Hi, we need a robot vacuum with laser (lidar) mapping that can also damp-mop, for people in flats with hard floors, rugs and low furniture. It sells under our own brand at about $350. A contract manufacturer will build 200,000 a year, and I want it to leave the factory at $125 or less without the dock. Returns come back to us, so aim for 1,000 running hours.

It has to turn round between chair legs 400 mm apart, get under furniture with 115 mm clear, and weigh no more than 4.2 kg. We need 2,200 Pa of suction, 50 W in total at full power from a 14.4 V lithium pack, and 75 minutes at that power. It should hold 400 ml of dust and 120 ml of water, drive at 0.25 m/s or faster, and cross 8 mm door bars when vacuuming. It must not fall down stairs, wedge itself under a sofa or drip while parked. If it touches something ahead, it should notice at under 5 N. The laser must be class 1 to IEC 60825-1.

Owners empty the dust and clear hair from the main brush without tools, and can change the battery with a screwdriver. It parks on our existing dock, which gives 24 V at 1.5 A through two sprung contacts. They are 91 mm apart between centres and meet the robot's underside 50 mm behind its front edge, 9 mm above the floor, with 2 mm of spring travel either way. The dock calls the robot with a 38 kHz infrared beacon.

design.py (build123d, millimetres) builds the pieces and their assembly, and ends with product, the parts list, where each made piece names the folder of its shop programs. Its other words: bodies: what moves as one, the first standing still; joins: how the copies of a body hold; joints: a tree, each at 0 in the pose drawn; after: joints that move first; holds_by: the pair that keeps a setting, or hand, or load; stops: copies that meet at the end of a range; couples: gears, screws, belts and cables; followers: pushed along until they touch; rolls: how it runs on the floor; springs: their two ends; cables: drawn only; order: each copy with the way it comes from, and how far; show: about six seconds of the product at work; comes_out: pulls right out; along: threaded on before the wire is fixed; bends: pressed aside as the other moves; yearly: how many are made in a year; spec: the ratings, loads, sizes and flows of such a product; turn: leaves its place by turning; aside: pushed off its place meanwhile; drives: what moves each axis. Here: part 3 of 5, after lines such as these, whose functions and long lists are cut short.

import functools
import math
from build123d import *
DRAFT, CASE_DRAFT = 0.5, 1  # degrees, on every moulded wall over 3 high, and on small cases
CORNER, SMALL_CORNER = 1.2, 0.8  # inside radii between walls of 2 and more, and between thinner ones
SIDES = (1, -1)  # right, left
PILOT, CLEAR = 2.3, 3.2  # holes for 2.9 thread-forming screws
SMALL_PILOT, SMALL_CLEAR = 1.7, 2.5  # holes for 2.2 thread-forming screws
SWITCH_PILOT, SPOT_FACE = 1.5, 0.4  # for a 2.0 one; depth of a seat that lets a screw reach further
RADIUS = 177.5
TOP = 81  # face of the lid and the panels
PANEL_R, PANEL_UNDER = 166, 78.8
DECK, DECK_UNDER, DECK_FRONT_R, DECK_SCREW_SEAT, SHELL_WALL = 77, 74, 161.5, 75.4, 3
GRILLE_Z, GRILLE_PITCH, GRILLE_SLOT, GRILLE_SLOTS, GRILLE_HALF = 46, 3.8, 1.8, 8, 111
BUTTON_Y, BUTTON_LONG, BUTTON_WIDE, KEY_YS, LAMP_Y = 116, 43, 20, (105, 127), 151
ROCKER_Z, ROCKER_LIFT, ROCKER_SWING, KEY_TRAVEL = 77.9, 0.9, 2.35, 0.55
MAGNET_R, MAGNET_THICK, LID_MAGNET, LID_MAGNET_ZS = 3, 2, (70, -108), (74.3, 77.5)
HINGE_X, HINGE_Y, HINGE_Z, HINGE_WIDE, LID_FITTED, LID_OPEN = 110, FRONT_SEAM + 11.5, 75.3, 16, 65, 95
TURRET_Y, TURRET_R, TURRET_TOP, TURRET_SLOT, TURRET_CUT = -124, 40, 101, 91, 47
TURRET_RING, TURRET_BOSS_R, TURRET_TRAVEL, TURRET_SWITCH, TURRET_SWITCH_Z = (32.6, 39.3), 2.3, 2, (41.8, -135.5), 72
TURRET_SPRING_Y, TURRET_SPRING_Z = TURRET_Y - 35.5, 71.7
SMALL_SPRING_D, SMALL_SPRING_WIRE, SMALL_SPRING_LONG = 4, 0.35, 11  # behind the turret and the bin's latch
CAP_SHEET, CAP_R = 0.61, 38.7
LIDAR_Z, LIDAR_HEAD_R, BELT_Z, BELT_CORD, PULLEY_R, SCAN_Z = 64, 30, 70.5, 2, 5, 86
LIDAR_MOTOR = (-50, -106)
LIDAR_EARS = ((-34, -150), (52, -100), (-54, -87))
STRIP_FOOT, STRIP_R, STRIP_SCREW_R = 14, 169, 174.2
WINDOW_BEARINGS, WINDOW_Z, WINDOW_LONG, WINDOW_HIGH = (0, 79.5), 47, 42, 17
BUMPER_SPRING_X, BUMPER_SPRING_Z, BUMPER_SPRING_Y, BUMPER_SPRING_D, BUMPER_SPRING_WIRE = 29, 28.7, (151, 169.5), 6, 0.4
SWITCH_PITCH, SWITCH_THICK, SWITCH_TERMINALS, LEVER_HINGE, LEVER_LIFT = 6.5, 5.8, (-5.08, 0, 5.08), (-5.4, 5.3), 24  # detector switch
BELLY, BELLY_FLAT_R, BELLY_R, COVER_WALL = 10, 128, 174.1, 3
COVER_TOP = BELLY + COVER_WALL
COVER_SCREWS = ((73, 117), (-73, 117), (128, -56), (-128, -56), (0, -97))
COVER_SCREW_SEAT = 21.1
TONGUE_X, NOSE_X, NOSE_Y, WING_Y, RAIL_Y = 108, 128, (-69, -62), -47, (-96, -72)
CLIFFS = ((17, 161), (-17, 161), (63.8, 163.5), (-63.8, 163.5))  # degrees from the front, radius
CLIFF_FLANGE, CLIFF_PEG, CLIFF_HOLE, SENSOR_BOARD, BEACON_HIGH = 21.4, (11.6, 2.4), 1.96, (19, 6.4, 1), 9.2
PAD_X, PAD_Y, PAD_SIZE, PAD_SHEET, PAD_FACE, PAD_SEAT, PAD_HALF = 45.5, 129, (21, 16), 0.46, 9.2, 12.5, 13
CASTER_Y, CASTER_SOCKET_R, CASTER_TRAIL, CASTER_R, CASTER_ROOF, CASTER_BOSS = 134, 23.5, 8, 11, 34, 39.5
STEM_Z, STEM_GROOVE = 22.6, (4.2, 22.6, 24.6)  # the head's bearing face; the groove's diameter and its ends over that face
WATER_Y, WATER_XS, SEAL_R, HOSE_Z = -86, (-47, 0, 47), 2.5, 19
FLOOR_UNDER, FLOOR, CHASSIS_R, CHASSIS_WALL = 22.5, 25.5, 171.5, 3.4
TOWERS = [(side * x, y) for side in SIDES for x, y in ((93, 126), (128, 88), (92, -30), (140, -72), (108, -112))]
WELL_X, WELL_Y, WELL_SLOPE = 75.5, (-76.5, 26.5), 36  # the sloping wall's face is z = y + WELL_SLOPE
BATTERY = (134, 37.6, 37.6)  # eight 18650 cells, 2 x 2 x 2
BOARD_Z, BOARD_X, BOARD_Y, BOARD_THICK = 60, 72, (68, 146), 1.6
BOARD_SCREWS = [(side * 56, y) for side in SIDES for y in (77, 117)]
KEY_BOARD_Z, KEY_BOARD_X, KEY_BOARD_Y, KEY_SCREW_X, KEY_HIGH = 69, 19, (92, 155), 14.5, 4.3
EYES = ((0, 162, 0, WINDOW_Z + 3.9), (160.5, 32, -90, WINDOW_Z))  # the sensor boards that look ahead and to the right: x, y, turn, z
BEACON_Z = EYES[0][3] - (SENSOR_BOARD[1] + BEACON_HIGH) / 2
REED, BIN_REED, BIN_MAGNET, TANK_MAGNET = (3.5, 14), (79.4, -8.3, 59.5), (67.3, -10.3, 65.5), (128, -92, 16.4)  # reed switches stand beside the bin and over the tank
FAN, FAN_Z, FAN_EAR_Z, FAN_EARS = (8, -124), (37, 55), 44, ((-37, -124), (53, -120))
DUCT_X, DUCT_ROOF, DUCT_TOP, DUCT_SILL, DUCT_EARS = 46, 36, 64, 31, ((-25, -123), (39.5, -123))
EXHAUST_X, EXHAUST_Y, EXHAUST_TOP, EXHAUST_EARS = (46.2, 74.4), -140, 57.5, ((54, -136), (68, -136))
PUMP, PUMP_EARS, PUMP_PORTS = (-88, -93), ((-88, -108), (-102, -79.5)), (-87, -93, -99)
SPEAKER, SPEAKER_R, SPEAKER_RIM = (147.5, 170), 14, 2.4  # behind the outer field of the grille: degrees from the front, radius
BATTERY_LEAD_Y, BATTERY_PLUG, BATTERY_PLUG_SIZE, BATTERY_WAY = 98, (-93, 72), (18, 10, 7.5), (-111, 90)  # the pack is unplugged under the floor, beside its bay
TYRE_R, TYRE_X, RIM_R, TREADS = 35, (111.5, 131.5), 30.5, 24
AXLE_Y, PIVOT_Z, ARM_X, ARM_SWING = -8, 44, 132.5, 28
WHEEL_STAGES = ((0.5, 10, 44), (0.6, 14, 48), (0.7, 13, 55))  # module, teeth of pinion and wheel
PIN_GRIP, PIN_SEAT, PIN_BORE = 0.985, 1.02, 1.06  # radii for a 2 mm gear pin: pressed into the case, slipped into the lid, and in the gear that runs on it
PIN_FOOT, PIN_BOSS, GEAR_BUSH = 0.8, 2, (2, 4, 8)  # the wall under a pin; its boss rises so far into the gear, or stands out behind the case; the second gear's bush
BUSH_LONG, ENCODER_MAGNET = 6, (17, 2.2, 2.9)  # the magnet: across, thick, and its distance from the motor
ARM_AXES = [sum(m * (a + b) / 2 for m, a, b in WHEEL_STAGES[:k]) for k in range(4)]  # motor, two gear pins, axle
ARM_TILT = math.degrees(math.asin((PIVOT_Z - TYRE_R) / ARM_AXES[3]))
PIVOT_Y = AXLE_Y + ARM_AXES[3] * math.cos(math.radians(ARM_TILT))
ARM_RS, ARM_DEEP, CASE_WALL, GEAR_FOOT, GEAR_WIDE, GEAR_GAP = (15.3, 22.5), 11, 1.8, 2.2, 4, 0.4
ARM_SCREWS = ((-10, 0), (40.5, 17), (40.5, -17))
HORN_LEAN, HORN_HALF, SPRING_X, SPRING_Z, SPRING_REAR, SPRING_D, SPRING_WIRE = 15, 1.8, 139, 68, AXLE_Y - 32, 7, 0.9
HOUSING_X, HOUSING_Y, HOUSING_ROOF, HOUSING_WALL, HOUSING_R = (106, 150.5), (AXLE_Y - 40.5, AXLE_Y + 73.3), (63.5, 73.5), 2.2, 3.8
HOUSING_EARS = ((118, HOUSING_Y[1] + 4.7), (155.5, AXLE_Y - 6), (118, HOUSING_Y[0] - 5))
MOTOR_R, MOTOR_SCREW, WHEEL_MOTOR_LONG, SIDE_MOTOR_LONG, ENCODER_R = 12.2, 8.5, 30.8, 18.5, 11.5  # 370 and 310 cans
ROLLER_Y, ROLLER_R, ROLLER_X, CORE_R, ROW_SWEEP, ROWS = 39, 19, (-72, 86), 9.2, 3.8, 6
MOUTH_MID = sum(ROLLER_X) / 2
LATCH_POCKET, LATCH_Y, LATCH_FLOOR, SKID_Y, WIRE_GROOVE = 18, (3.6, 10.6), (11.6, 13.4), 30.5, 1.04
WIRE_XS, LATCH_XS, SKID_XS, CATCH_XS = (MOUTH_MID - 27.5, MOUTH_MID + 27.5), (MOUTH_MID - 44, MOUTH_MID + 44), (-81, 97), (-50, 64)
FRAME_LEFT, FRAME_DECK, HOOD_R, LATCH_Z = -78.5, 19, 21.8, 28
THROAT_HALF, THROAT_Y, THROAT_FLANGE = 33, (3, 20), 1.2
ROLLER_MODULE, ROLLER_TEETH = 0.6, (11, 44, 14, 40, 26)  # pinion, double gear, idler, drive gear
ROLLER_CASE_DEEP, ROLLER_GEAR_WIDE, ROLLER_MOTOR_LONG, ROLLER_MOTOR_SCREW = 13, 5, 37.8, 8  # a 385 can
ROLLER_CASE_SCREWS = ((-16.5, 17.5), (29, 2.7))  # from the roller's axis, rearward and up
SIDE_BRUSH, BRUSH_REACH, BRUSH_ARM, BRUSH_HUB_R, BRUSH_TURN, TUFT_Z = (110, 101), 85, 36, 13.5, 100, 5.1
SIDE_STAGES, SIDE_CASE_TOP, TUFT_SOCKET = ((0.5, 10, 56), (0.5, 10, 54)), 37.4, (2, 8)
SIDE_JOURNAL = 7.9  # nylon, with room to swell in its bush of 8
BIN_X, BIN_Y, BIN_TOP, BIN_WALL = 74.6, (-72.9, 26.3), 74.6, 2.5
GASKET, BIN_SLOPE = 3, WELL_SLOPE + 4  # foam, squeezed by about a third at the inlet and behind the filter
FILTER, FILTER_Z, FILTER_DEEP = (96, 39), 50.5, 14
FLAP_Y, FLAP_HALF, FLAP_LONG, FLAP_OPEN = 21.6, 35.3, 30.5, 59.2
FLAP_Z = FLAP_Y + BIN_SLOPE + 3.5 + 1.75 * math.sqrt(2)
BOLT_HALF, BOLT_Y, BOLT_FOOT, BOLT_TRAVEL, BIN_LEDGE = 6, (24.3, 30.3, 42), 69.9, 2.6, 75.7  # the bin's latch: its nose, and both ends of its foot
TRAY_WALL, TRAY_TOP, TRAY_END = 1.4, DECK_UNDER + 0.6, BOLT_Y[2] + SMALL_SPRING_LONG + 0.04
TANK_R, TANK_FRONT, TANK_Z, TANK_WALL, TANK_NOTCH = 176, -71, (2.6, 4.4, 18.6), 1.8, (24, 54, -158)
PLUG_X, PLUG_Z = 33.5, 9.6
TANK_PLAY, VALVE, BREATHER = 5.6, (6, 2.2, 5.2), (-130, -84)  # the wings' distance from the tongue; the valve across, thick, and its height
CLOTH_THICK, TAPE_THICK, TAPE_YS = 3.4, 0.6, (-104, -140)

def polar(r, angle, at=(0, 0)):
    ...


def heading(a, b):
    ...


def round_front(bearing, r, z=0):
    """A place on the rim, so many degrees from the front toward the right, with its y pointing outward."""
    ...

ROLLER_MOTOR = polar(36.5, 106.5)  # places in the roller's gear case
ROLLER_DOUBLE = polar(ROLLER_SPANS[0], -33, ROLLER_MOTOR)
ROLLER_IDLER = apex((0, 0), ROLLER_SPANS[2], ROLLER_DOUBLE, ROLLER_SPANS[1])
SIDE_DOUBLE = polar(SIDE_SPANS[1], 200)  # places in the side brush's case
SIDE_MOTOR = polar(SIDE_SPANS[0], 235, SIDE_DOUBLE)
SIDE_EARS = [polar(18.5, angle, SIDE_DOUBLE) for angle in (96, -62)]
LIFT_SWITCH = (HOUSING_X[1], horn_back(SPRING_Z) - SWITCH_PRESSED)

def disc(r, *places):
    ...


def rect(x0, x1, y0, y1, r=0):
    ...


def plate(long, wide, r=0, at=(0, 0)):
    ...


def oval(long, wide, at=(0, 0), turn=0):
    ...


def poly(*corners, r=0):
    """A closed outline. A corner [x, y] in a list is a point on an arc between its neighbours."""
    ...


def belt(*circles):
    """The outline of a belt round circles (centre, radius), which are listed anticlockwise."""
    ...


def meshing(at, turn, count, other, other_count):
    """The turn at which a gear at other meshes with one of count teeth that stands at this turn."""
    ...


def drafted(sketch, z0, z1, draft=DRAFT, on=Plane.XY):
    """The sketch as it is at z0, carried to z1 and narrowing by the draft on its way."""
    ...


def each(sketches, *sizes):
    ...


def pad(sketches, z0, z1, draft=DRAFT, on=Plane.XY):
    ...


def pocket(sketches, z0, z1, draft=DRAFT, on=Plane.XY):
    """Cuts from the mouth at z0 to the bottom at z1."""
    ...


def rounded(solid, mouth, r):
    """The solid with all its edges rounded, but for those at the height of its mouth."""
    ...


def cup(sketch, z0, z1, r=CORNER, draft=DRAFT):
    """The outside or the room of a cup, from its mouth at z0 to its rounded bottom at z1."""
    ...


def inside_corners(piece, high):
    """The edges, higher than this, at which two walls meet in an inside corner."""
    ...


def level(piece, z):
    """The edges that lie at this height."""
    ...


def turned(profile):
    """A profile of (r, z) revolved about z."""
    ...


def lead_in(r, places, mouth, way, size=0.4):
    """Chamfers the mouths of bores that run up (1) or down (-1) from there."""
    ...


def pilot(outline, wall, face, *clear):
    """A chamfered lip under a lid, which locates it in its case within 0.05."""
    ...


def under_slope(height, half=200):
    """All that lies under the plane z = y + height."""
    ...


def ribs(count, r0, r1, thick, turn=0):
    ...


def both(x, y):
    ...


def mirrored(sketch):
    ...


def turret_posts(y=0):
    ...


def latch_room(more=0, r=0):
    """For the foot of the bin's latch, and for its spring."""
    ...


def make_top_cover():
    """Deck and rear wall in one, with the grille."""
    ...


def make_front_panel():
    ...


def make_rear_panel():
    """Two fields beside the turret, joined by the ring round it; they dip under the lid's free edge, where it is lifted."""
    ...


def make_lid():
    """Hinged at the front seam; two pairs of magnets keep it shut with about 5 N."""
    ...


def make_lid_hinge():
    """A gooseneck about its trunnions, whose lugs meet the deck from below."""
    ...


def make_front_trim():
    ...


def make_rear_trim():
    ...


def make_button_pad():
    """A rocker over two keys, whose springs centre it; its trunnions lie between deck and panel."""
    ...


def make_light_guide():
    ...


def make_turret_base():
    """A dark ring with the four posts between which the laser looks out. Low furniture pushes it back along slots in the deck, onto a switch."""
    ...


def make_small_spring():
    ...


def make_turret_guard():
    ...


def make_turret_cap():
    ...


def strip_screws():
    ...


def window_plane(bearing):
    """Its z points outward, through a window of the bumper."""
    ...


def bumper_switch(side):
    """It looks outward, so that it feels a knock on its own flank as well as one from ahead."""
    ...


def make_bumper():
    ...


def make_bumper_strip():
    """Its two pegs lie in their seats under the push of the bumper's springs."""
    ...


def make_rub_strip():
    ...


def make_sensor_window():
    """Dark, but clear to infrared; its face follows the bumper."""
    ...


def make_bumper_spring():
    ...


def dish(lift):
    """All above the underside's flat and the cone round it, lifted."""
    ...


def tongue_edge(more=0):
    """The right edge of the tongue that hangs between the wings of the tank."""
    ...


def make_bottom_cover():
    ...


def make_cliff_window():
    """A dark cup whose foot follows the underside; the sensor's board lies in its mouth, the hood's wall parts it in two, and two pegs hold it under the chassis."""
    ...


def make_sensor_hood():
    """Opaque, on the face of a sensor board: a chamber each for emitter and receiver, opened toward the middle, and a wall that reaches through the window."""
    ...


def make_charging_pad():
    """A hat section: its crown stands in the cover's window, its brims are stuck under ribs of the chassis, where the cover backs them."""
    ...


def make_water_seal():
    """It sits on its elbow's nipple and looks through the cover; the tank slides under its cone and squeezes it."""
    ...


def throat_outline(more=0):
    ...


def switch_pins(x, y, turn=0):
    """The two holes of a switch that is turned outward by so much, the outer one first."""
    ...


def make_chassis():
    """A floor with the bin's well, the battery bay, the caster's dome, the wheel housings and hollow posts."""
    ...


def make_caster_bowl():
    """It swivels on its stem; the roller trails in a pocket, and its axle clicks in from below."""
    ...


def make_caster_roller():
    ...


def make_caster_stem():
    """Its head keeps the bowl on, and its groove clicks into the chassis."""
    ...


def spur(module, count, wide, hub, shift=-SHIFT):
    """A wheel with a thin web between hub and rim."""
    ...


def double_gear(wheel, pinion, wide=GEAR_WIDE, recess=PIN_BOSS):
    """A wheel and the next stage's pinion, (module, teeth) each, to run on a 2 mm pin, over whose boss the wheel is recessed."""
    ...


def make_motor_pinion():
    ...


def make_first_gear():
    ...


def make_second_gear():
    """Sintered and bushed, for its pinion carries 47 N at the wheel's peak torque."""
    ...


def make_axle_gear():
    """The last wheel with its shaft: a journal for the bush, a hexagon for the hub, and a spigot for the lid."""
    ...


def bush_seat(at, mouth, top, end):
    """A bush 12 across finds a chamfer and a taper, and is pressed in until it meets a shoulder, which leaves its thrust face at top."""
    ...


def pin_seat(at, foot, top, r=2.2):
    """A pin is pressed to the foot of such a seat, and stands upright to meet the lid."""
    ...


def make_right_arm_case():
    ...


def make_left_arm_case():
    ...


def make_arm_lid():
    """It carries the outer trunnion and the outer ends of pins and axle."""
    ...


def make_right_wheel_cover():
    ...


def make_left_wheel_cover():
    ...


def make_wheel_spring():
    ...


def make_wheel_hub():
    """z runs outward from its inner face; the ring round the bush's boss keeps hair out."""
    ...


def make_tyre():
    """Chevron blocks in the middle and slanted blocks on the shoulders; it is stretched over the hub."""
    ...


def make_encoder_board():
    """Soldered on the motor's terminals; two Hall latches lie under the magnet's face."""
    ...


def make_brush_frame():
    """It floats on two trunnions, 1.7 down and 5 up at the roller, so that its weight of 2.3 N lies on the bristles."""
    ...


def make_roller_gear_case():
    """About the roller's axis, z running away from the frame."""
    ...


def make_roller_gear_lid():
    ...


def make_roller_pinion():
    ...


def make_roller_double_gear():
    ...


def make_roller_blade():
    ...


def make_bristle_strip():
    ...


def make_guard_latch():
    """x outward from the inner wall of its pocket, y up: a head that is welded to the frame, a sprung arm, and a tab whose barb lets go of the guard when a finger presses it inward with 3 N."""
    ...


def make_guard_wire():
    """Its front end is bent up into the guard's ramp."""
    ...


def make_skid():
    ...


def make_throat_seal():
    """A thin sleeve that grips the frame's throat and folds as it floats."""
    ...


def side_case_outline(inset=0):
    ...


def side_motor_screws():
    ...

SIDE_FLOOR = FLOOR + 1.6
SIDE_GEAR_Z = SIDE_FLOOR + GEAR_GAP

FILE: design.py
def make_side_brush_case():
    with BuildPart() as case:
        pad([side_case_outline(), disc(2.9, *SIDE_EARS)], SIDE_CASE_TOP, FLOOR, CASE_DRAFT)
        fillet(inside_corners(case, 3), SMALL_CORNER)
        chamfer(level(case, FLOOR), 0.7)  # it clears the root of the chassis's wall
        add(cup(side_case_outline(1.5), SIDE_CASE_TOP, SIDE_FLOOR, SMALL_CORNER, CASE_DRAFT), mode=Mode.SUBTRACT)
        pad(disc(7.7), FLOOR, SIDE_FLOOR - 8, CASE_DRAFT)
        bush_seat((0, 0), SIDE_FLOOR, SIDE_GEAR_Z - 0.05, SIDE_FLOOR - 8)
        pin_seat(SIDE_DOUBLE, FLOOR + PIN_FOOT - PIN_BOSS, SIDE_GEAR_Z - 0.15, 2)
        pocket(disc(SMALL_CLEAR / 2 + 0.15, *SIDE_EARS), SIDE_CASE_TOP, FLOOR, CASE_DRAFT)
    return case.part


def make_side_brush_lid():
    with BuildPart() as lid:
        pad(side_case_outline() + disc(2.9, *SIDE_EARS), SIDE_CASE_TOP, SIDE_CASE_TOP + CASE_WALL)
        pad(disc(2.2, SIDE_DOUBLE), SIDE_CASE_TOP, SIDE_GEAR_Z + 2 * GEAR_WIDE + GEAR_GAP + 0.15)
        pocket(disc(PIN_SEAT, SIDE_DOUBLE), SIDE_CASE_TOP - 2, FLOOR + 12.9, 0)
        lead_in(PIN_SEAT, [SIDE_DOUBLE], SIDE_GEAR_Z + 2 * GEAR_WIDE + GEAR_GAP + 0.15, 1, 0.5)
        pilot(side_case_outline, 1.5, SIDE_CASE_TOP, disc(3, *side_motor_screws()))
        pocket([disc(3.25, SIDE_MOTOR), disc(1.1, *side_motor_screws()), disc(SMALL_CLEAR / 2, *SIDE_EARS)], SIDE_CASE_TOP, SIDE_CASE_TOP + CASE_WALL)
    return lid.part


def make_side_double_gear():
    return double_gear(SIDE_STAGES[0][::2], SIDE_STAGES[1][:2], recess=0)


def make_side_output_gear():
    with BuildPart() as gear:
        spur(*SIDE_STAGES[1][::2], GEAR_WIDE - 0.2, 5)
        pad(disc(SIDE_JOURNAL / 2), 0, 14.5 - SIDE_GEAR_Z, 0.6)
        pad(plate(5.6, 5.6, 1), 14.5 - SIDE_GEAR_Z, 9 - SIDE_GEAR_Z)
        pocket(disc(2), GEAR_WIDE, 18 - SIDE_GEAR_Z)
        pocket(disc(PILOT / 2), 9 - SIDE_GEAR_Z, 18 - SIDE_GEAR_Z, 0)
    return gear.part


def side_brush_blank():
    """A domed hub with three soft arms, each of which holds a tuft."""
    with BuildPart() as brush:
        add(turned(poly((0, 3.2), (6, 3.2), [10.5, 4.4], (BRUSH_HUB_R, 7), (BRUSH_HUB_R - 0.1, 12), (BRUSH_HUB_R - 2, 12), (BRUSH_HUB_R - 2.2, 7.5), (5.8, 6), (5.6, 17.5), (0, 17.5))))
        pad(ribs(3, 8, BRUSH_ARM, 5), 7, 3.2)
        pocket(disc(4.05), 17.5, 14.5)
        pocket(plate(5.7, 5.7, 0.8), 14.5, 9)
        pocket(disc(CLEAR / 2), 9, 7)
        pocket(disc(3.3), 3.2, 7)
    return brush.part


def make_side_brush():
    with BuildPart() as brush:
        add(side_brush_blank())
        for k in range(3):
            pocket(disc(TUFT_SOCKET[0] / 2, (0, TUFT_Z)), BRUSH_ARM + 1, BRUSH_ARM - TUFT_SOCKET[1], 0, Rot(0, 0, 120 * k) * Plane.YZ.location)
    return brush.part

def make_tuft():
    """Along x from the arm's end; its bristles fan out and down to the floor."""
    long = BRUSH_REACH - BRUSH_ARM
    strands = [poly((0, -0.9), (long, y - 0.45), (long, y + 0.45), (0, 0.9)) for y in (-5.4, -3.6, -1.8, 0, 1.8, 3.6, 5.4)]
    with BuildPart() as tuft:
        pad(disc(1.1), -TUFT_SOCKET[1], 0.8, 0, Plane.YZ)
        pad(strands[0] + strands[1:], -0.45, 0.45, 0, Rot(0, math.degrees(math.asin((TUFT_Z - 0.5) / long)), 0))
    return tuft.part


def make_felt_washer():
    with BuildPart() as washer:
        pad(disc(7) - disc(4), 0, 1.5)
    return washer.part


# Air way

def bin_outline(inset=0):
    return rect(inset - BIN_X, BIN_X - inset, BIN_Y[0] + inset, BIN_Y[1] - inset, 5 - inset)


def flap_ends(y0, y1):
    """Where the flap's trunnions lie."""
    return [rect(MOUTH_MID + side * (FLAP_HALF + 0.35), MOUTH_MID + side * (FLAP_HALF + 3), y0, y1) for side in SIDES]


def make_dust_bin():
    """The dirt comes in under a flap on its sloping wall, and the air leaves through the filter behind, which is pulled out to empty it."""
    with BuildPart() as box:
        add(rounded(drafted(bin_outline(), BIN_TOP, FLOOR) - under_slope(BIN_SLOPE), BIN_TOP, 2))
        add(rounded(drafted(bin_outline(BIN_WALL), BIN_TOP, FLOOR + BIN_WALL) - under_slope(BIN_SLOPE + 3.5), BIN_TOP, CORNER), mode=Mode.SUBTRACT)
        pocket(throat_outline(0.3), BIN_TOP, FLOOR, 0)
        pocket(plate(FILTER[0] - 0.4, FILTER[1] - 0.4, 3, (0, FILTER_Z)), -BIN_Y[0] + 1, -BIN_Y[0] - 4, 0, Plane.XZ)
        add([solid - under_slope(BIN_SLOPE + 1.5) for solid in each(flap_ends(FLAP_Y - 2.7, BIN_Y[1] - 1.2), FLAP_Z + 2, 58, -DRAFT, Plane.XY)])
        for side in SIDES:
            pocket(oval(10, 2.3, (FLAP_Y, FLAP_Z + 3.9), 90), MOUTH_MID + side * FLAP_HALF, MOUTH_MID + side * (FLAP_HALF + 4), 0, Plane.YZ)
    return box.part


def make_bin_top():
    """Two finger wells leave a bar between them to lift the bin by; the latch lies on a ledge in front."""
    wells = lambda more: [plate(56 + 2 * more, 14 + 2 * more, 4 + more, (0, y)) for y in (-44, -20)]
    with BuildPart() as top:
        pad(bin_outline(), BIN_TOP, BIN_TOP + BIN_WALL)
        pad(bin_outline(BIN_WALL + 0.1) - bin_outline(BIN_WALL + 1.3), BIN_TOP, BIN_TOP - 2)
        add([cup(well, BIN_TOP, BIN_TOP - 11, CORNER + BIN_WALL) for well in wells(BIN_WALL)])
        fillet(top.faces().filter_by_position(Axis.Z, BIN_TOP - 0.1, BIN_TOP + 0.1).sort_by(SortBy.AREA)[-1].edges(), CORNER)
        add([cup(well, BIN_TOP + BIN_WALL, BIN_TOP - 11 + BIN_WALL) for well in wells(0)], mode=Mode.SUBTRACT)
        pad(flap_ends(FLAP_Y - 0.9, FLAP_Y + 0.9), BIN_TOP, FLAP_Z + 1.2)  # they close the flap's saddles
        pad(disc(MAGNET_R + 1.5, BIN_MAGNET[:2]), BIN_TOP, BIN_MAGNET[2] - 1.5)
        pocket(disc(MAGNET_R + 0.15, BIN_MAGNET[:2]), BIN_TOP + BIN_WALL, BIN_MAGNET[2])
        pocket(rect(-BOLT_HALF - 1, BOLT_HALF + 1, BOLT_Y[0] - 0.5, BIN_Y[1] + 1), BIN_TOP + BIN_WALL, BIN_LEDGE)
    return top.part


def make_bin_flap():
    """About its trunnions. 11 Pa of suction lift it, and it falls shut when the blower stops."""
    with BuildPart() as flap:
        pad(poly((0, -1.7), [1.7, 0], (0, 1.7), (-2.6, -0.5), (-FLAP_LONG, -0.5), (-FLAP_LONG, -1.7)), -FLAP_HALF, FLAP_HALF, 0, Plane.YZ)
        pad(disc(1), -FLAP_HALF - 2.8, FLAP_HALF + 2.8, 0, Plane.YZ)
    return flap.part


def make_bin_latch():
    """A sprung bolt in the deck. The bin's slope pushes it back on the way in, and it then holds the bin down on its gasket; a finger in its dish frees it."""
    nose, heel, tail = BOLT_Y
    top, under = PANEL_UNDER - 1.1, DECK_UNDER - 0.1
    section = poly((nose, BIN_LEDGE + 0.05), (heel, BIN_LEDGE + 0.05), (heel, under), (tail - 2, under), (tail - 2, top), (nose + 1.3, top), (nose, BIN_LEDGE + 0.65))
    with BuildPart() as bolt:
        add(cup(rect(-BOLT_HALF - 4, BOLT_HALF + 4, heel, tail), under, BOLT_FOOT, SMALL_CORNER))
        add(drafted(section, -BOLT_HALF, BOLT_HALF, 0, Plane.YZ) & drafted(rect(-BOLT_HALF, BOLT_HALF, 0, tail - 2), under, top))
        pocket(rect(1.4 - BOLT_HALF, BOLT_HALF - 1.4, heel + 1.4, tail - 3.4, 1), top, under)
        pocket(rect(-BOLT_HALF - 2.4, BOLT_HALF + 2.4, heel + 1.6, tail - 1.6), BOLT_FOOT, under - 1.8)
    return bolt.part


def make_latch_tray():
    """Welded into a groove under the deck, it shuts in the bin's latch and its spring."""
    room = drafted(latch_room(), TRAY_TOP, BOLT_FOOT - 0.1)
    corners = room.edges().filter_by_position(Axis.Z, 0, DECK_UNDER).filter_by_position(Axis.Y, 0, TRAY_END - 1)  # the spring's seat stays flat
    with BuildPart() as tray:
        pad(latch_room(TRAY_WALL), TRAY_TOP, BOLT_FOOT - 1.7)
        add(room.fillet(SMALL_CORNER, corners), mode=Mode.SUBTRACT)
    return tray.part


def make_filter_frame():
    """z runs into the bin from its rear wall. Suction presses the media onto the grid in the flange, which carries the gasket behind a ramp, and has a tab by which it is pulled to empty the bin."""
    long, high = FILTER
    foot = high / 2 + 3.05
    with BuildPart() as frame:
        pad(plate(long + 6, high + 6, 5) + oval(24, 14, (long / 2 + 3, 0)), -1.4, 0)
        pad(poly((foot - 1, 0), (foot + 2, 0), (foot + 2, -1.4), (foot + 0.6, -3), (foot, -3), (foot, -1.4), (foot - 1, -1.4)), 4 - long / 2, long / 2 - 4, 0, Plane.YZ)
        pad(plate(long, high, 3), 0, FILTER_DEEP)
        pocket(plate(long - 3.4, high - 3.4, 1.2), FILTER_DEEP, 0)
        pocket([plate(long / 3 - 4, high - 8, 1, (x * (long / 3 - 2), 0)) for x in (-1, 0, 1)], 0, -1.4)
    return frame.part


def make_filter_pleats():
    half, pleats, deep = FILTER[0] / 2 - 1.7, 20, FILTER_DEEP - 5
    crest = [(half * (k / pleats - 1), deep * (k % 2) * 0.85) for k in range(2 * pleats + 1)]
    with BuildPart() as media:
        pad(poly(*crest, *[(x, z + 0.15 * deep) for x, z in crest[::-1]]), 1.7 - FILTER[1] / 2, FILTER[1] / 2 - 1.7, 0, Plane.XZ)
    return media.part


def make_filter_foam():
    with BuildPart() as foam:
        pad(plate(FILTER[0] - 2.8, FILTER[1] - 2.8, 1.5), 0, 3)
    return foam.part


def make_filter_mesh():
    with BuildPart() as mesh:
        pad(plate(FILTER[0] - 4, FILTER[1] - 4, 1.5), 0, 0.3)
    return mesh.part


def make_filter_gasket():
    with BuildPart() as gasket:
        pad(plate(FILTER[0] + 5, FILTER[1] + 6, 4) - plate(2 * DUCT_X - 5, FILTER[1] - 3, 2), 0, GASKET)
    return gasket.part


def make_inlet_gasket():
    """It lies on the slope, round the throat."""
    ring = lambda more, r: plate(2 * (THROAT_HALF + more), (THROAT_Y[1] - THROAT_Y[0] + 2 * more) * math.sqrt(2), r)
    with BuildPart() as gasket:
        pad(ring(5.8, 12) - ring(0.5, 4), 0, GASKET)
    return gasket.part


def make_intake_duct():
    """A hood on the chassis's floor, from the filter down to the blower's eye."""
    face, back = WELL_Y[0] + 0.35, WELL_Y[0] - 11
    low = lambda inset: belt(((DUCT_X - 4, back + 3), 4 - inset), ((4 - DUCT_X, back + 3), 4 - inset), (FAN, 24 - inset))
    with BuildPart() as duct:
        pad(low(0.1), FLOOR, DUCT_ROOF)
        pad(rect(-DUCT_X, DUCT_X, back, face), FLOOR, DUCT_TOP)
        pad(rect(-DUCT_X, DUCT_X, face - 2.6, face), FLOOR, DECK_UNDER - 0.2)
        fillet([level(duct, z).sort_by(Axis.Y)[-1] for z in (DUCT_ROOF, DUCT_TOP)], CORNER)
        fillet(level(duct, DUCT_TOP).sort_by(Axis.Y)[0], CORNER + 2)
        pocket(poly((face, DECK_UNDER - 1.2), (face, DECK_UNDER), (face - 1, DECK_UNDER)), -DUCT_X, DUCT_X, 0, Plane.YZ)  # lead-in for the filter's gasket
        pad([belt((ear, 3.4), (polar(7, heading(ear, FAN), ear), 3.5)) for ear in DUCT_EARS], FLOOR, FLOOR + 2)
        add(cup(low(2.2), FLOOR, DUCT_ROOF - 2), mode=Mode.SUBTRACT)
        add(cup(rect(2.1 - DUCT_X, DUCT_X - 2.1, back + 2, face + 3), FLOOR, DUCT_TOP - 2), mode=Mode.SUBTRACT)
        pocket([disc(16, FAN), disc(SMALL_CLEAR / 2, *DUCT_EARS)], DUCT_ROOF, FLOOR, 0)
    return duct.part


def make_blower_gasket():
    with BuildPart() as gasket:
        pad(disc(22) - disc(16), 0, 1.5)
    return gasket.part


def make_exhaust_duct():
    """A hood from the blower's mouth to the inner of the grille's two open fields."""
    plan = lambda inset: disc(BELLY_R - 0.4 + 5 * inset) & rect(EXHAUST_X[0] + inset, EXHAUST_X[1] - inset, -200, EXHAUST_Y - inset)
    with BuildPart() as duct:
        pad(plan(0), FLOOR, EXHAUST_TOP)
        pad([oval(12, 7, (x, y - 2.5), 90) for x, y in EXHAUST_EARS], FLOOR, FLOOR + 2)
        pocket(plan(2), FLOOR, EXHAUST_TOP - 2)
        pocket(rect(FAN[1] - 36, FAN[1] - 21, FAN_Z[0] + 2, FAN_Z[1] - 2, 1), EXHAUST_X[0] - 1, EXHAUST_X[0] + 3, 0, Plane.YZ)
        pocket(disc(SMALL_CLEAR / 2, *EXHAUST_EARS), FLOOR + 2, FLOOR)
    return duct.part


def make_exhaust_foam():
    with BuildPart() as foam:
        pad(plate(24, EXHAUST_TOP - 2 - FLOOR, 1), 0, 3)
    return foam.part


def make_battery_pad():
    with BuildPart() as foam:
        pad(plate(70, 18, 2), 0, 2)
    return foam.part



def tank_outline(inset=0):
    """Two notches, one of them the plug's, leave a grip in the middle of its rear."""
    left, right, deep = TANK_NOTCH
    return (disc(TANK_R - inset) & rect(inset - 158, 158 - inset, -200, TANK_FRONT - inset)) - mirrored(rect(left - inset, right + inset, -200, deep + inset))


def tank_tongue(inset):
    right = [(TONGUE_X + TANK_PLAY + inset, 0), *tongue_edge(TANK_PLAY + inset)]
    return drafted(poly(*right, *[type(at)((-at[0], at[1])) for at in right[::-1]]), 22, 4)


def tank_body(inset, foot):
    """Deep at the wings, and shallow under the tongue of the bottom cover."""
    return drafted(tank_outline(inset), foot, TANK_Z[2] - inset) - (tank_tongue(inset) & dish(-0.4 - inset))


def make_tank_shell():
    foot, top = TANK_Z[1:]
    ports, catch = [(x, WATER_Y) for x in WATER_XS], NOSE_Y[1] + 0.15
    shallows = drafted(tank_outline(TANK_WALL), foot, top) - dish(-0.4 - TANK_WALL)
    wings = drafted(tank_outline(TANK_WALL), foot, top - TANK_WALL) - tank_tongue(TANK_WALL)
    with BuildPart() as shell:
        add(tank_body(0, foot))
        for room in (shallows, *wings.solids()):
            add(rounded(room, foot, SMALL_CORNER), mode=Mode.SUBTRACT)
        add([solid & tank_body(0.7, foot) for solid in each([Rot(0, 0, -90 + angle) * rect(140, TANK_R, -0.8, 0.8) for angle in (-58, -46, -36, -26, -4, 4, 26, 36, 46, 58)], top, foot + 1.5, CASE_DRAFT, Plane.XY)])  # baffles
        pad(disc(2.4, ports[0], ports[2]), BELLY - 1, foot)  # the drip ways pass through the water
        pad(disc(VALVE[0] / 2 + 1.4, ports[1]), BELLY - 1, VALVE[2])  # suction pipe
        pocket(disc(VALVE[0] / 2 - 0.1, ports[1]), VALVE[2], VALVE[2] + VALVE[1])
        pad(disc(MAGNET_R + 1.4, TANK_MAGNET[:2]), top - 1, TANK_MAGNET[2] - 1.4)
        pocket(disc(MAGNET_R + 0.05, TANK_MAGNET[:2]), top, TANK_MAGNET[2])
        pocket(disc(4.2, BREATHER), top, top - 0.3)
        pocket([disc(1, *ports), disc(1, BREATHER)], TOP, foot, 0)
        pocket(disc(3.5, (PLUG_X, PLUG_Z)), -TANK_NOTCH[2] + 1, -TANK_NOTCH[2] - 3, 0, Plane.XZ)
        # The lips on the rails touch the tongue only at their front, so that a tank that is pulled by one side swings out and does not wedge.
        front, wing = TANK_FRONT - 0.15, TONGUE_X + TANK_PLAY + 1
        plan = poly((wing, front), (TONGUE_X + 1.7, front), (TONGUE_X + 0.5, front - 2), (TONGUE_X + 0.5, front - 4), (TONGUE_X + 2, front - 12), (TONGUE_X + 2, RAIL_Y[0]), (wing, RAIL_Y[0]))
        lead = drafted(poly((front - 3, top - 2.3), (front, top - 2.3), (front, top - 0.8)), -wing, wing, 0, Plane.YZ)
        add([lip - lead for lip in each(mirrored(plan), top - 2.3, top)])
        pad([rib for x in (NOSE_X - 11, NOSE_X - 4) for rib in mirrored(rect(x - 1, x + 1, TANK_FRONT - 1, NOSE_Y[0] - 0.02))], foot, top)  # they stop it with its ports under the seals
        arm = poly((NOSE_X + 0.3, TANK_FRONT - 1), (NOSE_X + 1.5, TANK_FRONT - 1), (NOSE_X + 1.5, catch + 3.6), (NOSE_X + 0.7, catch + 3.6), (NOSE_X - 0.7, catch + 1.2), (NOSE_X - 0.7, catch + 0.7), (NOSE_X + 0.3, catch - 0.5))
        pad(mirrored(arm), foot, top)  # sprung catches, whose ramps let go at a pull of about 22 N
        fillet([edge for edge in inside_corners(shell, 12) if abs(edge.center().Y - TANK_FRONT) < 0.2], SMALL_CORNER)
    return shell.part


def make_tank_floor():
    lip = tank_outline(TANK_WALL + 0.1).face()
    with BuildPart() as floor:
        pad(tank_outline(), *TANK_Z[:2])
        pad(lip.fillet_2d(SMALL_CORNER, lip.vertices()) - tank_outline(TANK_WALL + 1.2), TANK_Z[1], TANK_Z[1] + 1)  # it locates the shell for welding
        pocket(disc(1, *[(x, WATER_Y) for x in WATER_XS[::2]]), *TANK_Z[:2])
    return floor.part


def make_tank_plug():
    """z runs rearward from the wall that it stops."""
    with BuildPart() as plug:
        pad(plate(16, 12, 1.5), 0, 12, 1)
        pad(disc(3.7), 0, -TANK_WALL - 0.1)
        add(turned(poly((0, -TANK_WALL - 0.1), (3.9, -TANK_WALL - 0.1), (3.3, -3.2), (0, -3.2))))  # a bead behind the wall
        pocket(disc(2), -3.2, 0)
        pocket(plate(10, 6, 1), 12, 2.5, 1)
    return plug.part


def make_cloth():
    """At its free thickness, drawn 0.8 into the tank: the floor squeezes its pile so far, which presses it down with about 5 N."""
    with BuildPart() as cloth:
        pad(disc(RADIUS + 2.5) & rect(-158, 158, -172, TANK_FRONT + 5, 3), 0, CLOTH_THICK)
    return cloth.part


def make_hook_tape():
    with BuildPart() as tape:
        pad(plate(180, 16), TANK_Z[0] - TAPE_THICK, TANK_Z[0])
    return tape.part


# Circuit boards

def make_main_board():
    with BuildPart() as board:
        pad(rect(-BOARD_X, BOARD_X, *BOARD_Y, 3) - disc(CLEAR / 2, *BOARD_SCREWS), 0, BOARD_THICK)
    return board.part


def make_button_board():
    with BuildPart() as board:
        pad(rect(-KEY_BOARD_X, KEY_BOARD_X, *KEY_BOARD_Y, 3) - disc(SMALL_CLEAR / 2, *both(KEY_SCREW_X, BUTTON_Y)), 0, BOARD_THICK)
    return board.part


def make_sensor_board():
    """An infrared emitter and a receiver: for cliffs and walls."""
    with BuildPart() as board:
        pad(plate(*SENSOR_BOARD[:2]), 0, SENSOR_BOARD[2])
    return board.part


def make_beacon_board():
    """Two receivers for the dock's beacon, one on each side of a rib."""
    with BuildPart() as board:
        pad(plate(SENSOR_BOARD[0], BEACON_HIGH), 0, SENSOR_BOARD[2])
    return board.part



def can_motor(r, long, boss, screw, thread, shaft):
    """Its face on z = 0, the can below."""
    with BuildPart() as motor:
        pad(disc(r), 0, 2.5 - long, 0)
        fillet(motor.edges().group_by(Axis.Z)[-1], 0.8)
        pad(disc(r - 0.5), 2.5 - long, -long)
        pad(disc(boss), -long - 1.5, 1.5, 0)
        pad([plate(0.4, 1.8, at=at) for at in both(screw, 0)], -long, -long - 2.5)
        pocket(disc(thread / 2, *both(screw, 0)), 0, -3)
        pocket(disc(shaft / 2 + 0.02), 2, -long - 2, 0)
    return motor.part


def rod(d, z0, z1):
    with BuildPart() as pin:
        pad(disc(d / 2), z0, z1, 0)
        chamfer(pin.edges().filter_by(GeomType.CIRCLE), 0.2)
    return pin.part


def knurled_pin(long, start, end):
    with BuildPart() as pin:
        add(rod(3, 0, long))
        pad(ribs(10, 1.3, 1.58, 0.3), start, end, 0)
    return pin.part


def sleeve(bore, outside, long):
    with BuildPart() as ring:
        pad(disc(outside / 2) - disc(bore / 2), 0, long, 0)
    return ring.part


def screw(d, long, head, high, point=True):
    """A pan head with a cross recess on z = 0, its shank below."""
    tip = [(0.1 * d, -long), (d / 2, 0.8 * d - long)] if point else [(d / 2, -long)]
    with BuildPart() as pan:
        add(turned(poly((0, -long), *tip, (d / 2, 0), (head / 2, 0), (head / 2, 0.55 * high), (head / 3, high), (0, high))))
        pocket(ribs(2, -head / 4, head / 4, d / 5)[0] + Rot(0, 0, 90) * ribs(2, -head / 4, head / 4, d / 5)[0], high, 0.45 * high)
    return pan.part


def make_switch_case():
    """A 13 x 6 detector switch, lying on z = 0 about the middle of its mounting holes."""
    with BuildPart() as case:
        pad(rect(-6.4, 6.4, -1.5, 5, 0.4) - disc(1, *switch_pins(0, 0)), 0, SWITCH_THICK, 0)
        pocket(disc(0.65, LEVER_HINGE), 1.2, SWITCH_THICK - 1.2, 0)
        pad([rect(x - 0.25, x + 0.25, -5, -1.5) for x in SWITCH_TERMINALS], 2.3, 3.5)
    return case.part


def make_switch_lever():
    with BuildPart() as lever:
        pad(Pos(*LEVER_HINGE) * Rot(0, 0, LEVER_LIFT) * (disc(0.6) + rect(0, 10.8, -0.15, 0.15)), 1.3, SWITCH_THICK - 1.3, 0)
    return lever.part


def block(long, wide, high):
    with BuildPart() as body:
        pad(plate(long, wide, 0.5), 0, high, 0)
    return body.part


def make_tank_valve():
    """A cup with a cross slit in its floor. The slit is drawn open"""
    across, thick = VALVE[:2]
    with BuildPart() as valve:
        pad(disc(across / 2), 0, thick)
        pocket(disc(across / 2 - 1), thick, 0.5)
        pocket(plate(3, 0.5) + plate(0.5, 3), 0, 0.5)
    return valve.part


def make_vent():
    with BuildPart() as membrane:
        pad(disc(4), 0, 0.2)
    return membrane.part


def make_tact_switch():
    with BuildPart() as switch:
        pad(plate(6, 6), 0, KEY_HIGH - 0.8, 0)
        pocket(plate(4.3, 4.3), 2 - KEY_TRAVEL, 3)
        pocket(disc(1.8), 3, KEY_HIGH)
    return switch.part


def make_tact_plunger():
    with BuildPart() as plunger:
        pad(plate(4.2, 4.2), 2, 3)
        pad(disc(1.75), 3, KEY_HIGH)
    return plunger.part


def make_battery():
    long, wide, high = BATTERY
    with BuildPart() as pack:
        pad(plate(wide, high, 9), -long / 2, long / 2, 0, Plane.YZ)
        chamfer(pack.faces().filter_by(Axis.X).edges(), 1)
    return pack.part


def make_speaker():
    with BuildPart() as speaker:
        add(turned(poly((0, 1.5), (5, 1.5), (SPEAKER_R - 1.5, 0), (SPEAKER_R, 0), (SPEAKER_R, SPEAKER_RIM), (SPEAKER_R - 2, SPEAKER_RIM), (8, 3.4), (8, 5), (0, 5))))
    return speaker.part


def make_pump():
    """A peristaltic head on its gear motor: one inlet and two outlets, which hang under the chassis's floor."""
    x, y = PUMP
    with BuildPart() as pump:
        pad(plate(20, 20, 2, PUMP), 16.5, 46, 0)
        pad([belt((ear, 3.4), (PUMP, 6)) for ear in PUMP_EARS], FLOOR, FLOOR + 2)
        pad(disc(8, (y, 37)), x - 42, x - 10, 0, Plane.YZ)
        pad(disc(1.4, *[(port, HOSE_Z) for port in PUMP_PORTS]), x + 10, x + 15, 0, Plane.YZ)
        pocket(disc(SMALL_CLEAR / 2, *PUMP_EARS), FLOOR, FLOOR + 2)
    return pump.part


def make_hose_elbow():
    with BuildPart() as elbow:
        pad(disc(1.3), 10.8, COVER_TOP, 0)
        pad(disc(3), COVER_TOP, FLOOR_UNDER + 2, 0)
        pad(disc(1.4, (0, HOSE_Z)), -8, 0, 0, Plane.YZ)
        pocket(disc(0.7), 10.8, HOSE_Z + 1, 0)
        pocket(disc(0.6, (0, HOSE_Z)), -8, 0, 0, Plane.YZ)
    return elbow.part


def volute(inset):
    """A spiral that widens anticlockwise to a mouth on +x."""
    spiral = [polar(30.5 + 7.5 * k / 8 - inset, -30 + 37.5 * k) for k in range(9)]
    mouth = EXHAUST_X[0] - FAN[0] - 0.1 + inset
    return poly(*[list(at) if k % 2 else at for k, at in enumerate(spiral)], (mouth, inset - 38), (mouth, -19 - inset), (24 - 2 * inset, -19 - inset))


def make_blower():
    """Volute, mounting ears, the steel plate of the motor and its driver's plug, about the axis."""
    low, high = FAN_Z
    ears = [(x - FAN[0], y - FAN[1]) for x, y in FAN_EARS]
    with BuildPart() as housing:
        pad(volute(0), low, high, 0)
        pad([belt((ear, 4), ((0, 0), 8)) for ear in ears], FAN_EAR_Z, FAN_EAR_Z + 2.5)
        pocket(volute(1.8), low + 1.8, high - 1.8, 0)
        pocket([disc(15), disc(CLEAR / 2, *ears)], low, FAN_EAR_Z + 2.5, 0)
        pad([disc(26) - disc(24.6), *ribs(12, 20, 29, 1)], high, high + 2)
        pad(poly(*[polar(24, 90 + 120 * k) for k in range(3)], r=4), high, high + 3.5, 0)
        pad([disc(2.2, *[polar(15, 90 + 120 * k) for k in range(3)]), disc(5), rect(9, 16, -1, 10)], high, high + 5.5, 0)
        pocket(disc(1.53), high - 2, high + 4.5, 0)
    return housing.part


def make_impeller():
    low, high = FAN_Z[0] + 2.4, FAN_Z[1] - 2.4
    vane = poly(polar(14, 0), [*polar(21, -20)], polar(27, -48), polar(27, -45), [*polar(21, -16.5)], polar(14, 4.5))
    with BuildPart() as wheel:
        pad(disc(27.5) - disc(15), low, low + 1)
        pad(disc(27.5), high - 1.2, high)
        pad([Rot(0, 0, 40 * k) * vane for k in range(9)], low, high, 0)
        pad(disc(10), high - 6, high, 0)  # the rotor's bell
        pad(disc(1.5), high, high + 6.6, 0)
    return wheel.part


LIDAR_DRIVE = (LIDAR_MOTOR[0], LIDAR_MOTOR[1] - TURRET_Y)  # the motor's place about the lidar's axis


def make_lidar_base():
    """With the spigot of the bearing, which hides the inductive supply and the optical link."""
    ears = [(x, y - TURRET_Y) for x, y in LIDAR_EARS]
    outline = lambda inset: belt(((0, 0), 35 - inset), (LIDAR_DRIVE, 13 - inset))
    with BuildPart() as base:
        pad(outline(0), LIDAR_Z, LIDAR_Z + 4.5, 0)
        pad([belt((ear, 4), (polar(22, heading(ear, (0, 0)), ear), 7)) for ear in ears], LIDAR_Z, LIDAR_Z + 2.5)
        pocket(outline(1.6), LIDAR_Z + 2, LIDAR_Z + 5)
        pad(disc(14), LIDAR_Z + 2, LIDAR_Z + 5)
        pad(disc(12.5), LIDAR_Z + 5, LIDAR_Z + 12, 0)
        pocket([disc(10), disc(3.25, LIDAR_DRIVE), disc(CLEAR / 2, *ears)], LIDAR_Z, LIDAR_Z + 12, 0)
    return base.part


def make_lidar_head():
    """The drum, with the belt's groove round its foot and two eyes."""
    r, foot, top = LIDAR_HEAD_R, LIDAR_Z + 4, 95
    with BuildPart() as head:
        add(turned(poly((18.5, foot), (r, foot), (r, top - 1.5), (r - 1.5, top), (0, top), (0, top - 1.6), (r - 1.6, top - 1.6), (r - 1.6, 78), (17, 78), (17, LIDAR_Z + 12), (18.5, LIDAR_Z + 12))))
        add(Solid.make_torus(r, BELT_CORD / 2, Plane.XY.offset(BELT_Z)), mode=Mode.SUBTRACT)
        pad(rect(-20, 20, 2, 16), 78, 91, 0)  # laser and camera
        pad([disc(3.5, (-13, SCAN_Z)), disc(4.5, (12, SCAN_Z))], -16, -22, 0, Plane.XZ)
        pocket([disc(3, (-13, SCAN_Z)), disc(4, (12, SCAN_Z))], -22, -r, 0, Plane.XZ)
        pocket(disc(2, *[polar(25, 90 + 120 * k) for k in range(3)]), top, top - 0.6)
    return head.part


def make_lidar_pulley():
    with BuildPart() as pulley:
        pad(disc(PULLEY_R + 0.6) - disc(1), -2, 2, 0)
        add(Solid.make_torus(PULLEY_R, BELT_CORD / 2), mode=Mode.SUBTRACT)
        pocket(disc(PULLEY_R + 1) - disc(PULLEY_R), -BELT_CORD / 2, BELT_CORD / 2)
    return pulley.part


def make_lidar_belt():
    path = belt(((0, 0), LIDAR_HEAD_R), (LIDAR_DRIVE, PULLEY_R)).face().outer_wire()
    with BuildPart() as cord:
        add(Solid.sweep(Wire.make_circle(BELT_CORD / 2 - 0.02, Plane(path @ 0, z_dir=path % 0)), path))
    return cord.part


# Places

FLIP = Rot(180, 0, 0)
TILT = math.radians(ARM_TILT)
ARMS = [Plane((side * ARM_X, PIVOT_Y, PIVOT_Z), (0, -math.cos(TILT), -math.sin(TILT)), (side, 0, 0)).location for side in SIDES]
HUBS = [arm * Pos(ARM_AXES[3], 0, TYRE_X[0] - ARM_X) for arm in ARMS]
ROLLER_CASE = Plane((FRAME_LEFT, ROLLER_Y, ROLLER_R), (0, -1, 0), (-1, 0, 0)).location
SIDE_CASE = Pos(*SIDE_BRUSH)
SIDE_CAN = SIDE_CASE * Pos(*SIDE_MOTOR, SIDE_CASE_TOP + CASE_WALL) * Rot(0, 0, heading(SIDE_MOTOR, SIDE_DOUBLE) + 90) * FLIP
LIDAR = Pos(0, TURRET_Y)
FILTER_SEAT = Pos(0, BIN_Y[0], FILTER_Z) * Rot(-90, 0, 0)
ROLLER_MOTOR_SEAT = ROLLER_CASE * Pos(*ROLLER_MOTOR) * Rot(0, 0, heading(ROLLER_MOTOR, ROLLER_DOUBLE) + 90)
SPEAKER_SEAT = round_front(*SPEAKER, GRILLE_Z) * Rot(90, 0, 0)
TURNED_OVER = Pos(0, 0, SWITCH_THICK) * Rot(0, 180, 0)
SWITCHES = [Pos(*LIFT_SWITCH, HOUSING_ROOF[0]) * TURNED_OVER, Pos(-LIFT_SWITCH[0], LIFT_SWITCH[1], HOUSING_ROOF[0]), Pos(0, 0, FLOOR) * bumper_switch(1), Pos(0, 0, FLOOR) * bumper_switch(-1) * TURNED_OVER,
            Pos(*TURRET_SWITCH, TURRET_SWITCH_Z - SWITCH_THICK) * TURNED_OVER]
SENSORS = [round_front(*place, FLOOR_UNDER) * FLIP for place in CLIFFS] + [Pos(x, y, z) * Rot(0, 0, turn) * Rot(-90, 0, 0) for x, y, turn, z in EYES]
BEACON = Pos(*EYES[0][:2], BEACON_Z) * Rot(-90, 0, 0)
LATCHES = [Plane((x + side * LATCH_POCKET / 2, sum(LATCH_Y) / 2, 0), (-side, 0, 0), (0, side, 0)).location for x, side in zip(LATCH_XS, SIDES)]
MAGNETS = [*[(*at, z) for z in LID_MAGNET_ZS for at in both(*LID_MAGNET)], BIN_MAGNET, TANK_MAGNET]
REEDS = (BIN_REED, (*TANK_MAGNET[:2], FLOOR))
SMALL_SPRINGS = ((0, TURRET_SPRING_Y - SMALL_SPRING_LONG, TURRET_SPRING_Z), (0, BOLT_Y[2], BOLT_FOOT + SMALL_SPRING_D / 2))  # their rear ends
PLUG_UNDER, WASHER_UNDER = FLOOR_UNDER - BATTERY_PLUG_SIZE[2], DECK_UNDER - 0.6


def train(axes, stages):
    """The turn of each gear of a train, from the pinion on."""
    turns = [0]
    for at, other, (count, other_count) in zip(axes, axes[1:], stages):
        turns.append(meshing(at, turns[-1], count, other, other_count))
    return turns


ROLLER_STAGES = (ROLLER_TEETH[:2], ROLLER_TEETH[2:4], ROLLER_TEETH[3:])
WHEEL_TURNS = train([(x, 0) for x in ARM_AXES], [stage[1:] for stage in WHEEL_STAGES])
ROLLER_TURNS = train([ROLLER_MOTOR, ROLLER_DOUBLE, ROLLER_IDLER, (0, 0)], ROLLER_STAGES)
SIDE_TURNS = train([SIDE_MOTOR, SIDE_DOUBLE, (0, 0)], [stage[1:] for stage in SIDE_STAGES])
PITCH_ROUND = lambda turn, count, wish: turn + 360 / count * round((wish - turn) * count / 360)  # the same mesh, nearest to a wished turn
ROLLER = Pos(MOUTH_MID, ROLLER_Y, ROLLER_R) * Rot(-PITCH_ROUND(ROLLER_TURNS[3], ROLLER_TEETH[4], 0), 0, 0)
BRUSH = SIDE_CASE * Rot(0, 0, PITCH_ROUND(SIDE_TURNS[2], SIDE_STAGES[1][2], BRUSH_TURN))
UPPER_PLANE = GEAR_FOOT + ROLLER_GEAR_WIDE + GEAR_GAP


def stand(places, z, turn=Location()):
    return [Pos(*at, z) * turn for at in places]


if __name__ == "__main__":
    long_screw, short_screw, switch_screw = screw(2.9, 9.5, 5.5, 2.4), screw(2.9, 8, 5.5, 2.4), screw(2, 10, 3.8, 1.6)
    small_screw, case_screw, washer = screw(2.2, 6.5, 4.2, 1.8), screw(2.2, 19, 4.2, 1.8), sleeve(2.7, 6, 0.5)
    motor_screw, big_motor_screw = screw(2, 4, 4, 1.6, False), screw(2.5, 4, 5, 2.1, False)
    hinge, window, cliff, sensor, contact, water_seal, elbow = make_lid_hinge(), make_sensor_window(), make_cliff_window(), make_sensor_board(), make_charging_pad(), make_water_seal(), make_hose_elbow()
    bumper_spring, wheel_spring, switch_case, switch_lever, tact, plunger = make_bumper_spring(), make_wheel_spring(), make_switch_case(), make_switch_lever(), make_tact_switch(), make_tact_plunger()

    arm_lid, motor_pinion, first_gear, second_gear, axle_gear, hub, tyre = make_arm_lid(), make_motor_pinion(), make_first_gear(), make_second_gear(), make_axle_gear(), make_wheel_hub(), make_tyre()
    wheel_motor, wheel_shaft = can_motor(MOTOR_R, WHEEL_MOTOR_LONG, 3.2, MOTOR_SCREW, 2, 2), rod(2, -WHEEL_MOTOR_LONG - sum(ENCODER_MAGNET[1:]), GEAR_FOOT + 4.2)
    encoder, ring_magnet, bush, gear_pin, long_pin = make_encoder_board(), sleeve(1.98, *ENCODER_MAGNET[:2]), sleeve(8, 12, BUSH_LONG), rod(2, 0, 12), rod(2, 0, 14)
    gear_bush = sleeve(GEAR_BUSH[0] + 0.03, GEAR_BUSH[1] + 0.02, GEAR_BUSH[2])  # a running fit inside, a press fit outside
    sensor_hood, small_spring, magnet, reed = make_sensor_hood(), make_small_spring(), rod(2 * MAGNET_R, 0, MAGNET_THICK), block(REED[0], *REED)
    blade, bristles, latch, wire, skid, tuft, tape = make_roller_blade(), make_bristle_strip(), make_guard_latch(), make_guard_wire(), make_skid(), make_tuft(), make_hook_tape()
    along_x, along_y = Plane.YZ.location, Rot(-90, 0, 0)
    lidar_can = LIDAR * Pos(*LIDAR_DRIVE, LIDAR_Z)
    assembly = Compound(children=[
        Location() * make_chassis(),  # Chassis-1
        Location() * make_bottom_cover(),  # Bottom cover-1
        Location() * make_top_cover(),  # Top cover-1
        Location() * make_front_panel(),  # Front panel-1
        Location() * make_rear_panel(),  # Rear panel-1
        Location() * make_lid(),  # Lid-1
        *[Pos(x, y, HINGE_Z) * Rot(0, 0, 180) * along_x * hinge for x, y in both(HINGE_X, HINGE_Y)],  # Lid hinge
        *[Pos(*at) * magnet for at in MAGNETS],  # Magnet
        *[Pos(*at) * reed for at in REEDS],  # Reed switch
        Location() * make_front_trim(),  # Front trim-1
        Location() * make_rear_trim(),  # Rear trim-1
        Location() * make_button_pad(),  # Button pad-1
        Location() * make_light_guide(),  # Light guide-1
        LIDAR * make_turret_base(),  # Turret base-1
        LIDAR * make_turret_guard(),  # Turret guard-1
        LIDAR * Pos(0, 0, TURRET_TOP - CAP_SHEET) * make_turret_cap(),  # Turret cap-1
        *[place * long_screw for place in stand(TOWERS, DECK_SCREW_SEAT)],  # Deck screw
        *[place * long_screw for place in stand(COVER_SCREWS, COVER_SCREW_SEAT, FLIP)],  # Cover screw
        *[place * washer for place in stand(turret_posts(TURRET_Y), WASHER_UNDER)],  # Turret washer
        *[place * small_screw for place in stand(turret_posts(TURRET_Y), WASHER_UNDER, FLIP)],  # Turret screw
        *[Pos(*at) * along_y * small_spring for at in SMALL_SPRINGS],  # Small spring
        Location() * make_bumper(),  # Bumper-1
        Location() * make_bumper_strip(),  # Bumper strip-1
        Location() * make_rub_strip(),  # Rub strip-1
        *[window_plane(bearing) * window for bearing in WINDOW_BEARINGS],  # Sensor window
        *[place * small_screw for place in stand(strip_screws(), STRIP_FOOT + 1.4, FLIP)],  # Strip screw
        *[place * bumper_spring for place in stand(both(BUMPER_SPRING_X, BUMPER_SPRING_Y[0]), BUMPER_SPRING_Z, along_y)],  # Bumper spring
        *[place * switch_case for place in SWITCHES],  # Switch
        *[place * switch_lever for place in SWITCHES],  # Switch lever
        *[place * Pos(way * SWITCH_PITCH / 2, 0, up * SWITCH_THICK) * (Location() if up else FLIP) * switch_screw for place, way, up in zip(SWITCHES, (-1, -1, 1, 1, -1), (0, 1, 1, 0, 1))],  # Switch screw
        *[round_front(*place) * cliff for place in CLIFFS],  # Cliff window
        *[place * sensor for place in SENSORS],  # Sensor board
        *[place * Pos(0, 0, SENSOR_BOARD[2]) * sensor_hood for place in SENSORS],  # Sensor hood
        BEACON * make_beacon_board(),  # Beacon board-1
        *[place * contact for place in stand(both(PAD_X, PAD_Y), PAD_FACE)],  # Charging pad
        Pos(0, CASTER_Y) * make_caster_bowl(),  # Caster bowl-1
        Pos(0, CASTER_Y, STEM_Z) * make_caster_stem(),  # Caster stem-1
        Pos(0, CASTER_Y - CASTER_TRAIL, CASTER_R) * along_x * make_caster_roller(),  # Caster roller-1
        Pos(-12, CASTER_Y - CASTER_TRAIL, CASTER_R) * along_x * rod(3, 0, 24),  # Caster axle-1
        ARMS[0] * make_right_arm_case(),  # Right arm case-1
        ARMS[1] * make_left_arm_case(),  # Left arm case-1
        *[arm * arm_lid for arm in ARMS],  # Arm lid
        *[arm * place * small_screw for arm in ARMS for place in stand(ARM_SCREWS, ARM_DEEP + CASE_WALL)],  # Arm screw
        *[arm * Rot(0, 0, 90) * wheel_motor for arm in ARMS],  # Wheel motor
        *[arm * wheel_shaft for arm in ARMS],  # Wheel motor shaft
        *[can * place * motor_screw for can in (*[arm * Rot(0, 0, 90) for arm in ARMS], SIDE_CAN) for place in stand(both(MOTOR_SCREW, 0), CASE_WALL)],  # Motor screw
        *[arm * Pos(0, 0, -WHEEL_MOTOR_LONG) * Rot(0, 0, 90) * FLIP * encoder for arm in ARMS],  # Encoder board
        *[arm * Pos(0, 0, -WHEEL_MOTOR_LONG - sum(ENCODER_MAGNET[1:])) * ring_magnet for arm in ARMS],  # Encoder magnet
        *[place * motor_pinion for place in (*[arm * Pos(0, 0, GEAR_FOOT - 0.2) for arm in ARMS], SIDE_CASE * Pos(*SIDE_MOTOR, SIDE_GEAR_Z + GEAR_WIDE + 0.1))],  # Motor pinion
        *[arm * Pos(ARM_AXES[1], 0, PIN_FOOT) * gear_pin for arm in ARMS],  # Gear pin
        *[place * Pos(0, 0, PIN_FOOT - PIN_BOSS) * long_pin for place in (*[arm * Pos(ARM_AXES[2], 0) for arm in ARMS], SIDE_CASE * Pos(*SIDE_DOUBLE, FLOOR))],  # Long gear pin
        *[arm * Pos(ARM_AXES[1], 0, GEAR_FOOT) * Rot(0, 0, WHEEL_TURNS[1]) * first_gear for arm in ARMS],  # First gear
        *[arm * Pos(ARM_AXES[2], 0, ARM_DEEP - GEAR_GAP) * Rot(0, 0, WHEEL_TURNS[2]) * FLIP * second_gear for arm in ARMS],  # Second gear
        *[arm * Pos(ARM_AXES[2], 0, GEAR_FOOT + GEAR_GAP / 2) * gear_bush for arm in ARMS],  # Gear bush
        *[arm * Pos(ARM_AXES[3], 0, GEAR_FOOT) * Rot(0, 0, WHEEL_TURNS[3]) * axle_gear for arm in ARMS],  # Axle gear
        *[place * bush for place in (*[arm * Pos(ARM_AXES[3], 0, GEAR_FOOT - 0.2 - BUSH_LONG) for arm in ARMS], SIDE_CASE * Pos(0, 0, SIDE_GEAR_Z - 0.05 - BUSH_LONG))],  # Bush
        *[place * Rot(0, 0, WHEEL_TURNS[3]) * hub for place in HUBS],  # Wheel hub
        *[place * Pos(0, 0, (TYRE_X[1] - TYRE_X[0]) / 2) * Rot(0, 0, WHEEL_TURNS[3]) * turn * tyre for place, turn in zip(HUBS, (Location(), FLIP * Rot(0, 0, 60)))],  # Tyre
        *[place * Pos(0, 0, 3.5) * FLIP * long_screw for place in HUBS],  # Hub screw
        Location() * make_right_wheel_cover(),  # Right wheel cover-1
        Location() * make_left_wheel_cover(),  # Left wheel cover-1
        *[Pos(side * x, y, PIVOT_Z + 2.5) * long_screw for side in SIDES for x, y in HOUSING_EARS],  # Housing screw
        *[place * wheel_spring for place in stand(both(SPRING_X, SPRING_REAR), SPRING_Z, along_y)],  # Wheel spring
        Location() * make_brush_frame(),  # Brush frame-1
        Location() * make_throat_seal(),  # Throat seal-1
        ROLLER_CASE * make_roller_gear_case(),  # Roller gear case-1
        ROLLER_CASE * make_roller_gear_lid(),  # Roller gear lid-1
        *[ROLLER_CASE * place * case_screw for place in stand(ROLLER_CASE_SCREWS, ROLLER_CASE_DEEP + CASE_WALL - SPOT_FACE)],  # Roller case screw
        ROLLER_MOTOR_SEAT * can_motor(13.85, ROLLER_MOTOR_LONG, 5, ROLLER_MOTOR_SCREW, 2.5, 2.3),  # Roller motor-1
        ROLLER_MOTOR_SEAT * rod(2.3, -ROLLER_MOTOR_LONG, GEAR_FOOT + ROLLER_GEAR_WIDE),  # Roller motor shaft-1
        *[ROLLER_MOTOR_SEAT * place * big_motor_screw for place in stand(both(ROLLER_MOTOR_SCREW, 0), CASE_WALL - SPOT_FACE)],  # Roller motor screw
        ROLLER_CASE * Pos(*ROLLER_MOTOR, GEAR_FOOT) * make_roller_pinion(),  # Roller pinion-1
        *[ROLLER_CASE * Pos(*at, PIN_FOOT) * long_pin for at in (ROLLER_DOUBLE, ROLLER_IDLER)],  # Roller gear pin
        ROLLER_CASE * Pos(*ROLLER_DOUBLE, GEAR_FOOT) * Rot(0, 0, ROLLER_TURNS[1]) * make_roller_double_gear(),  # Roller double gear-1
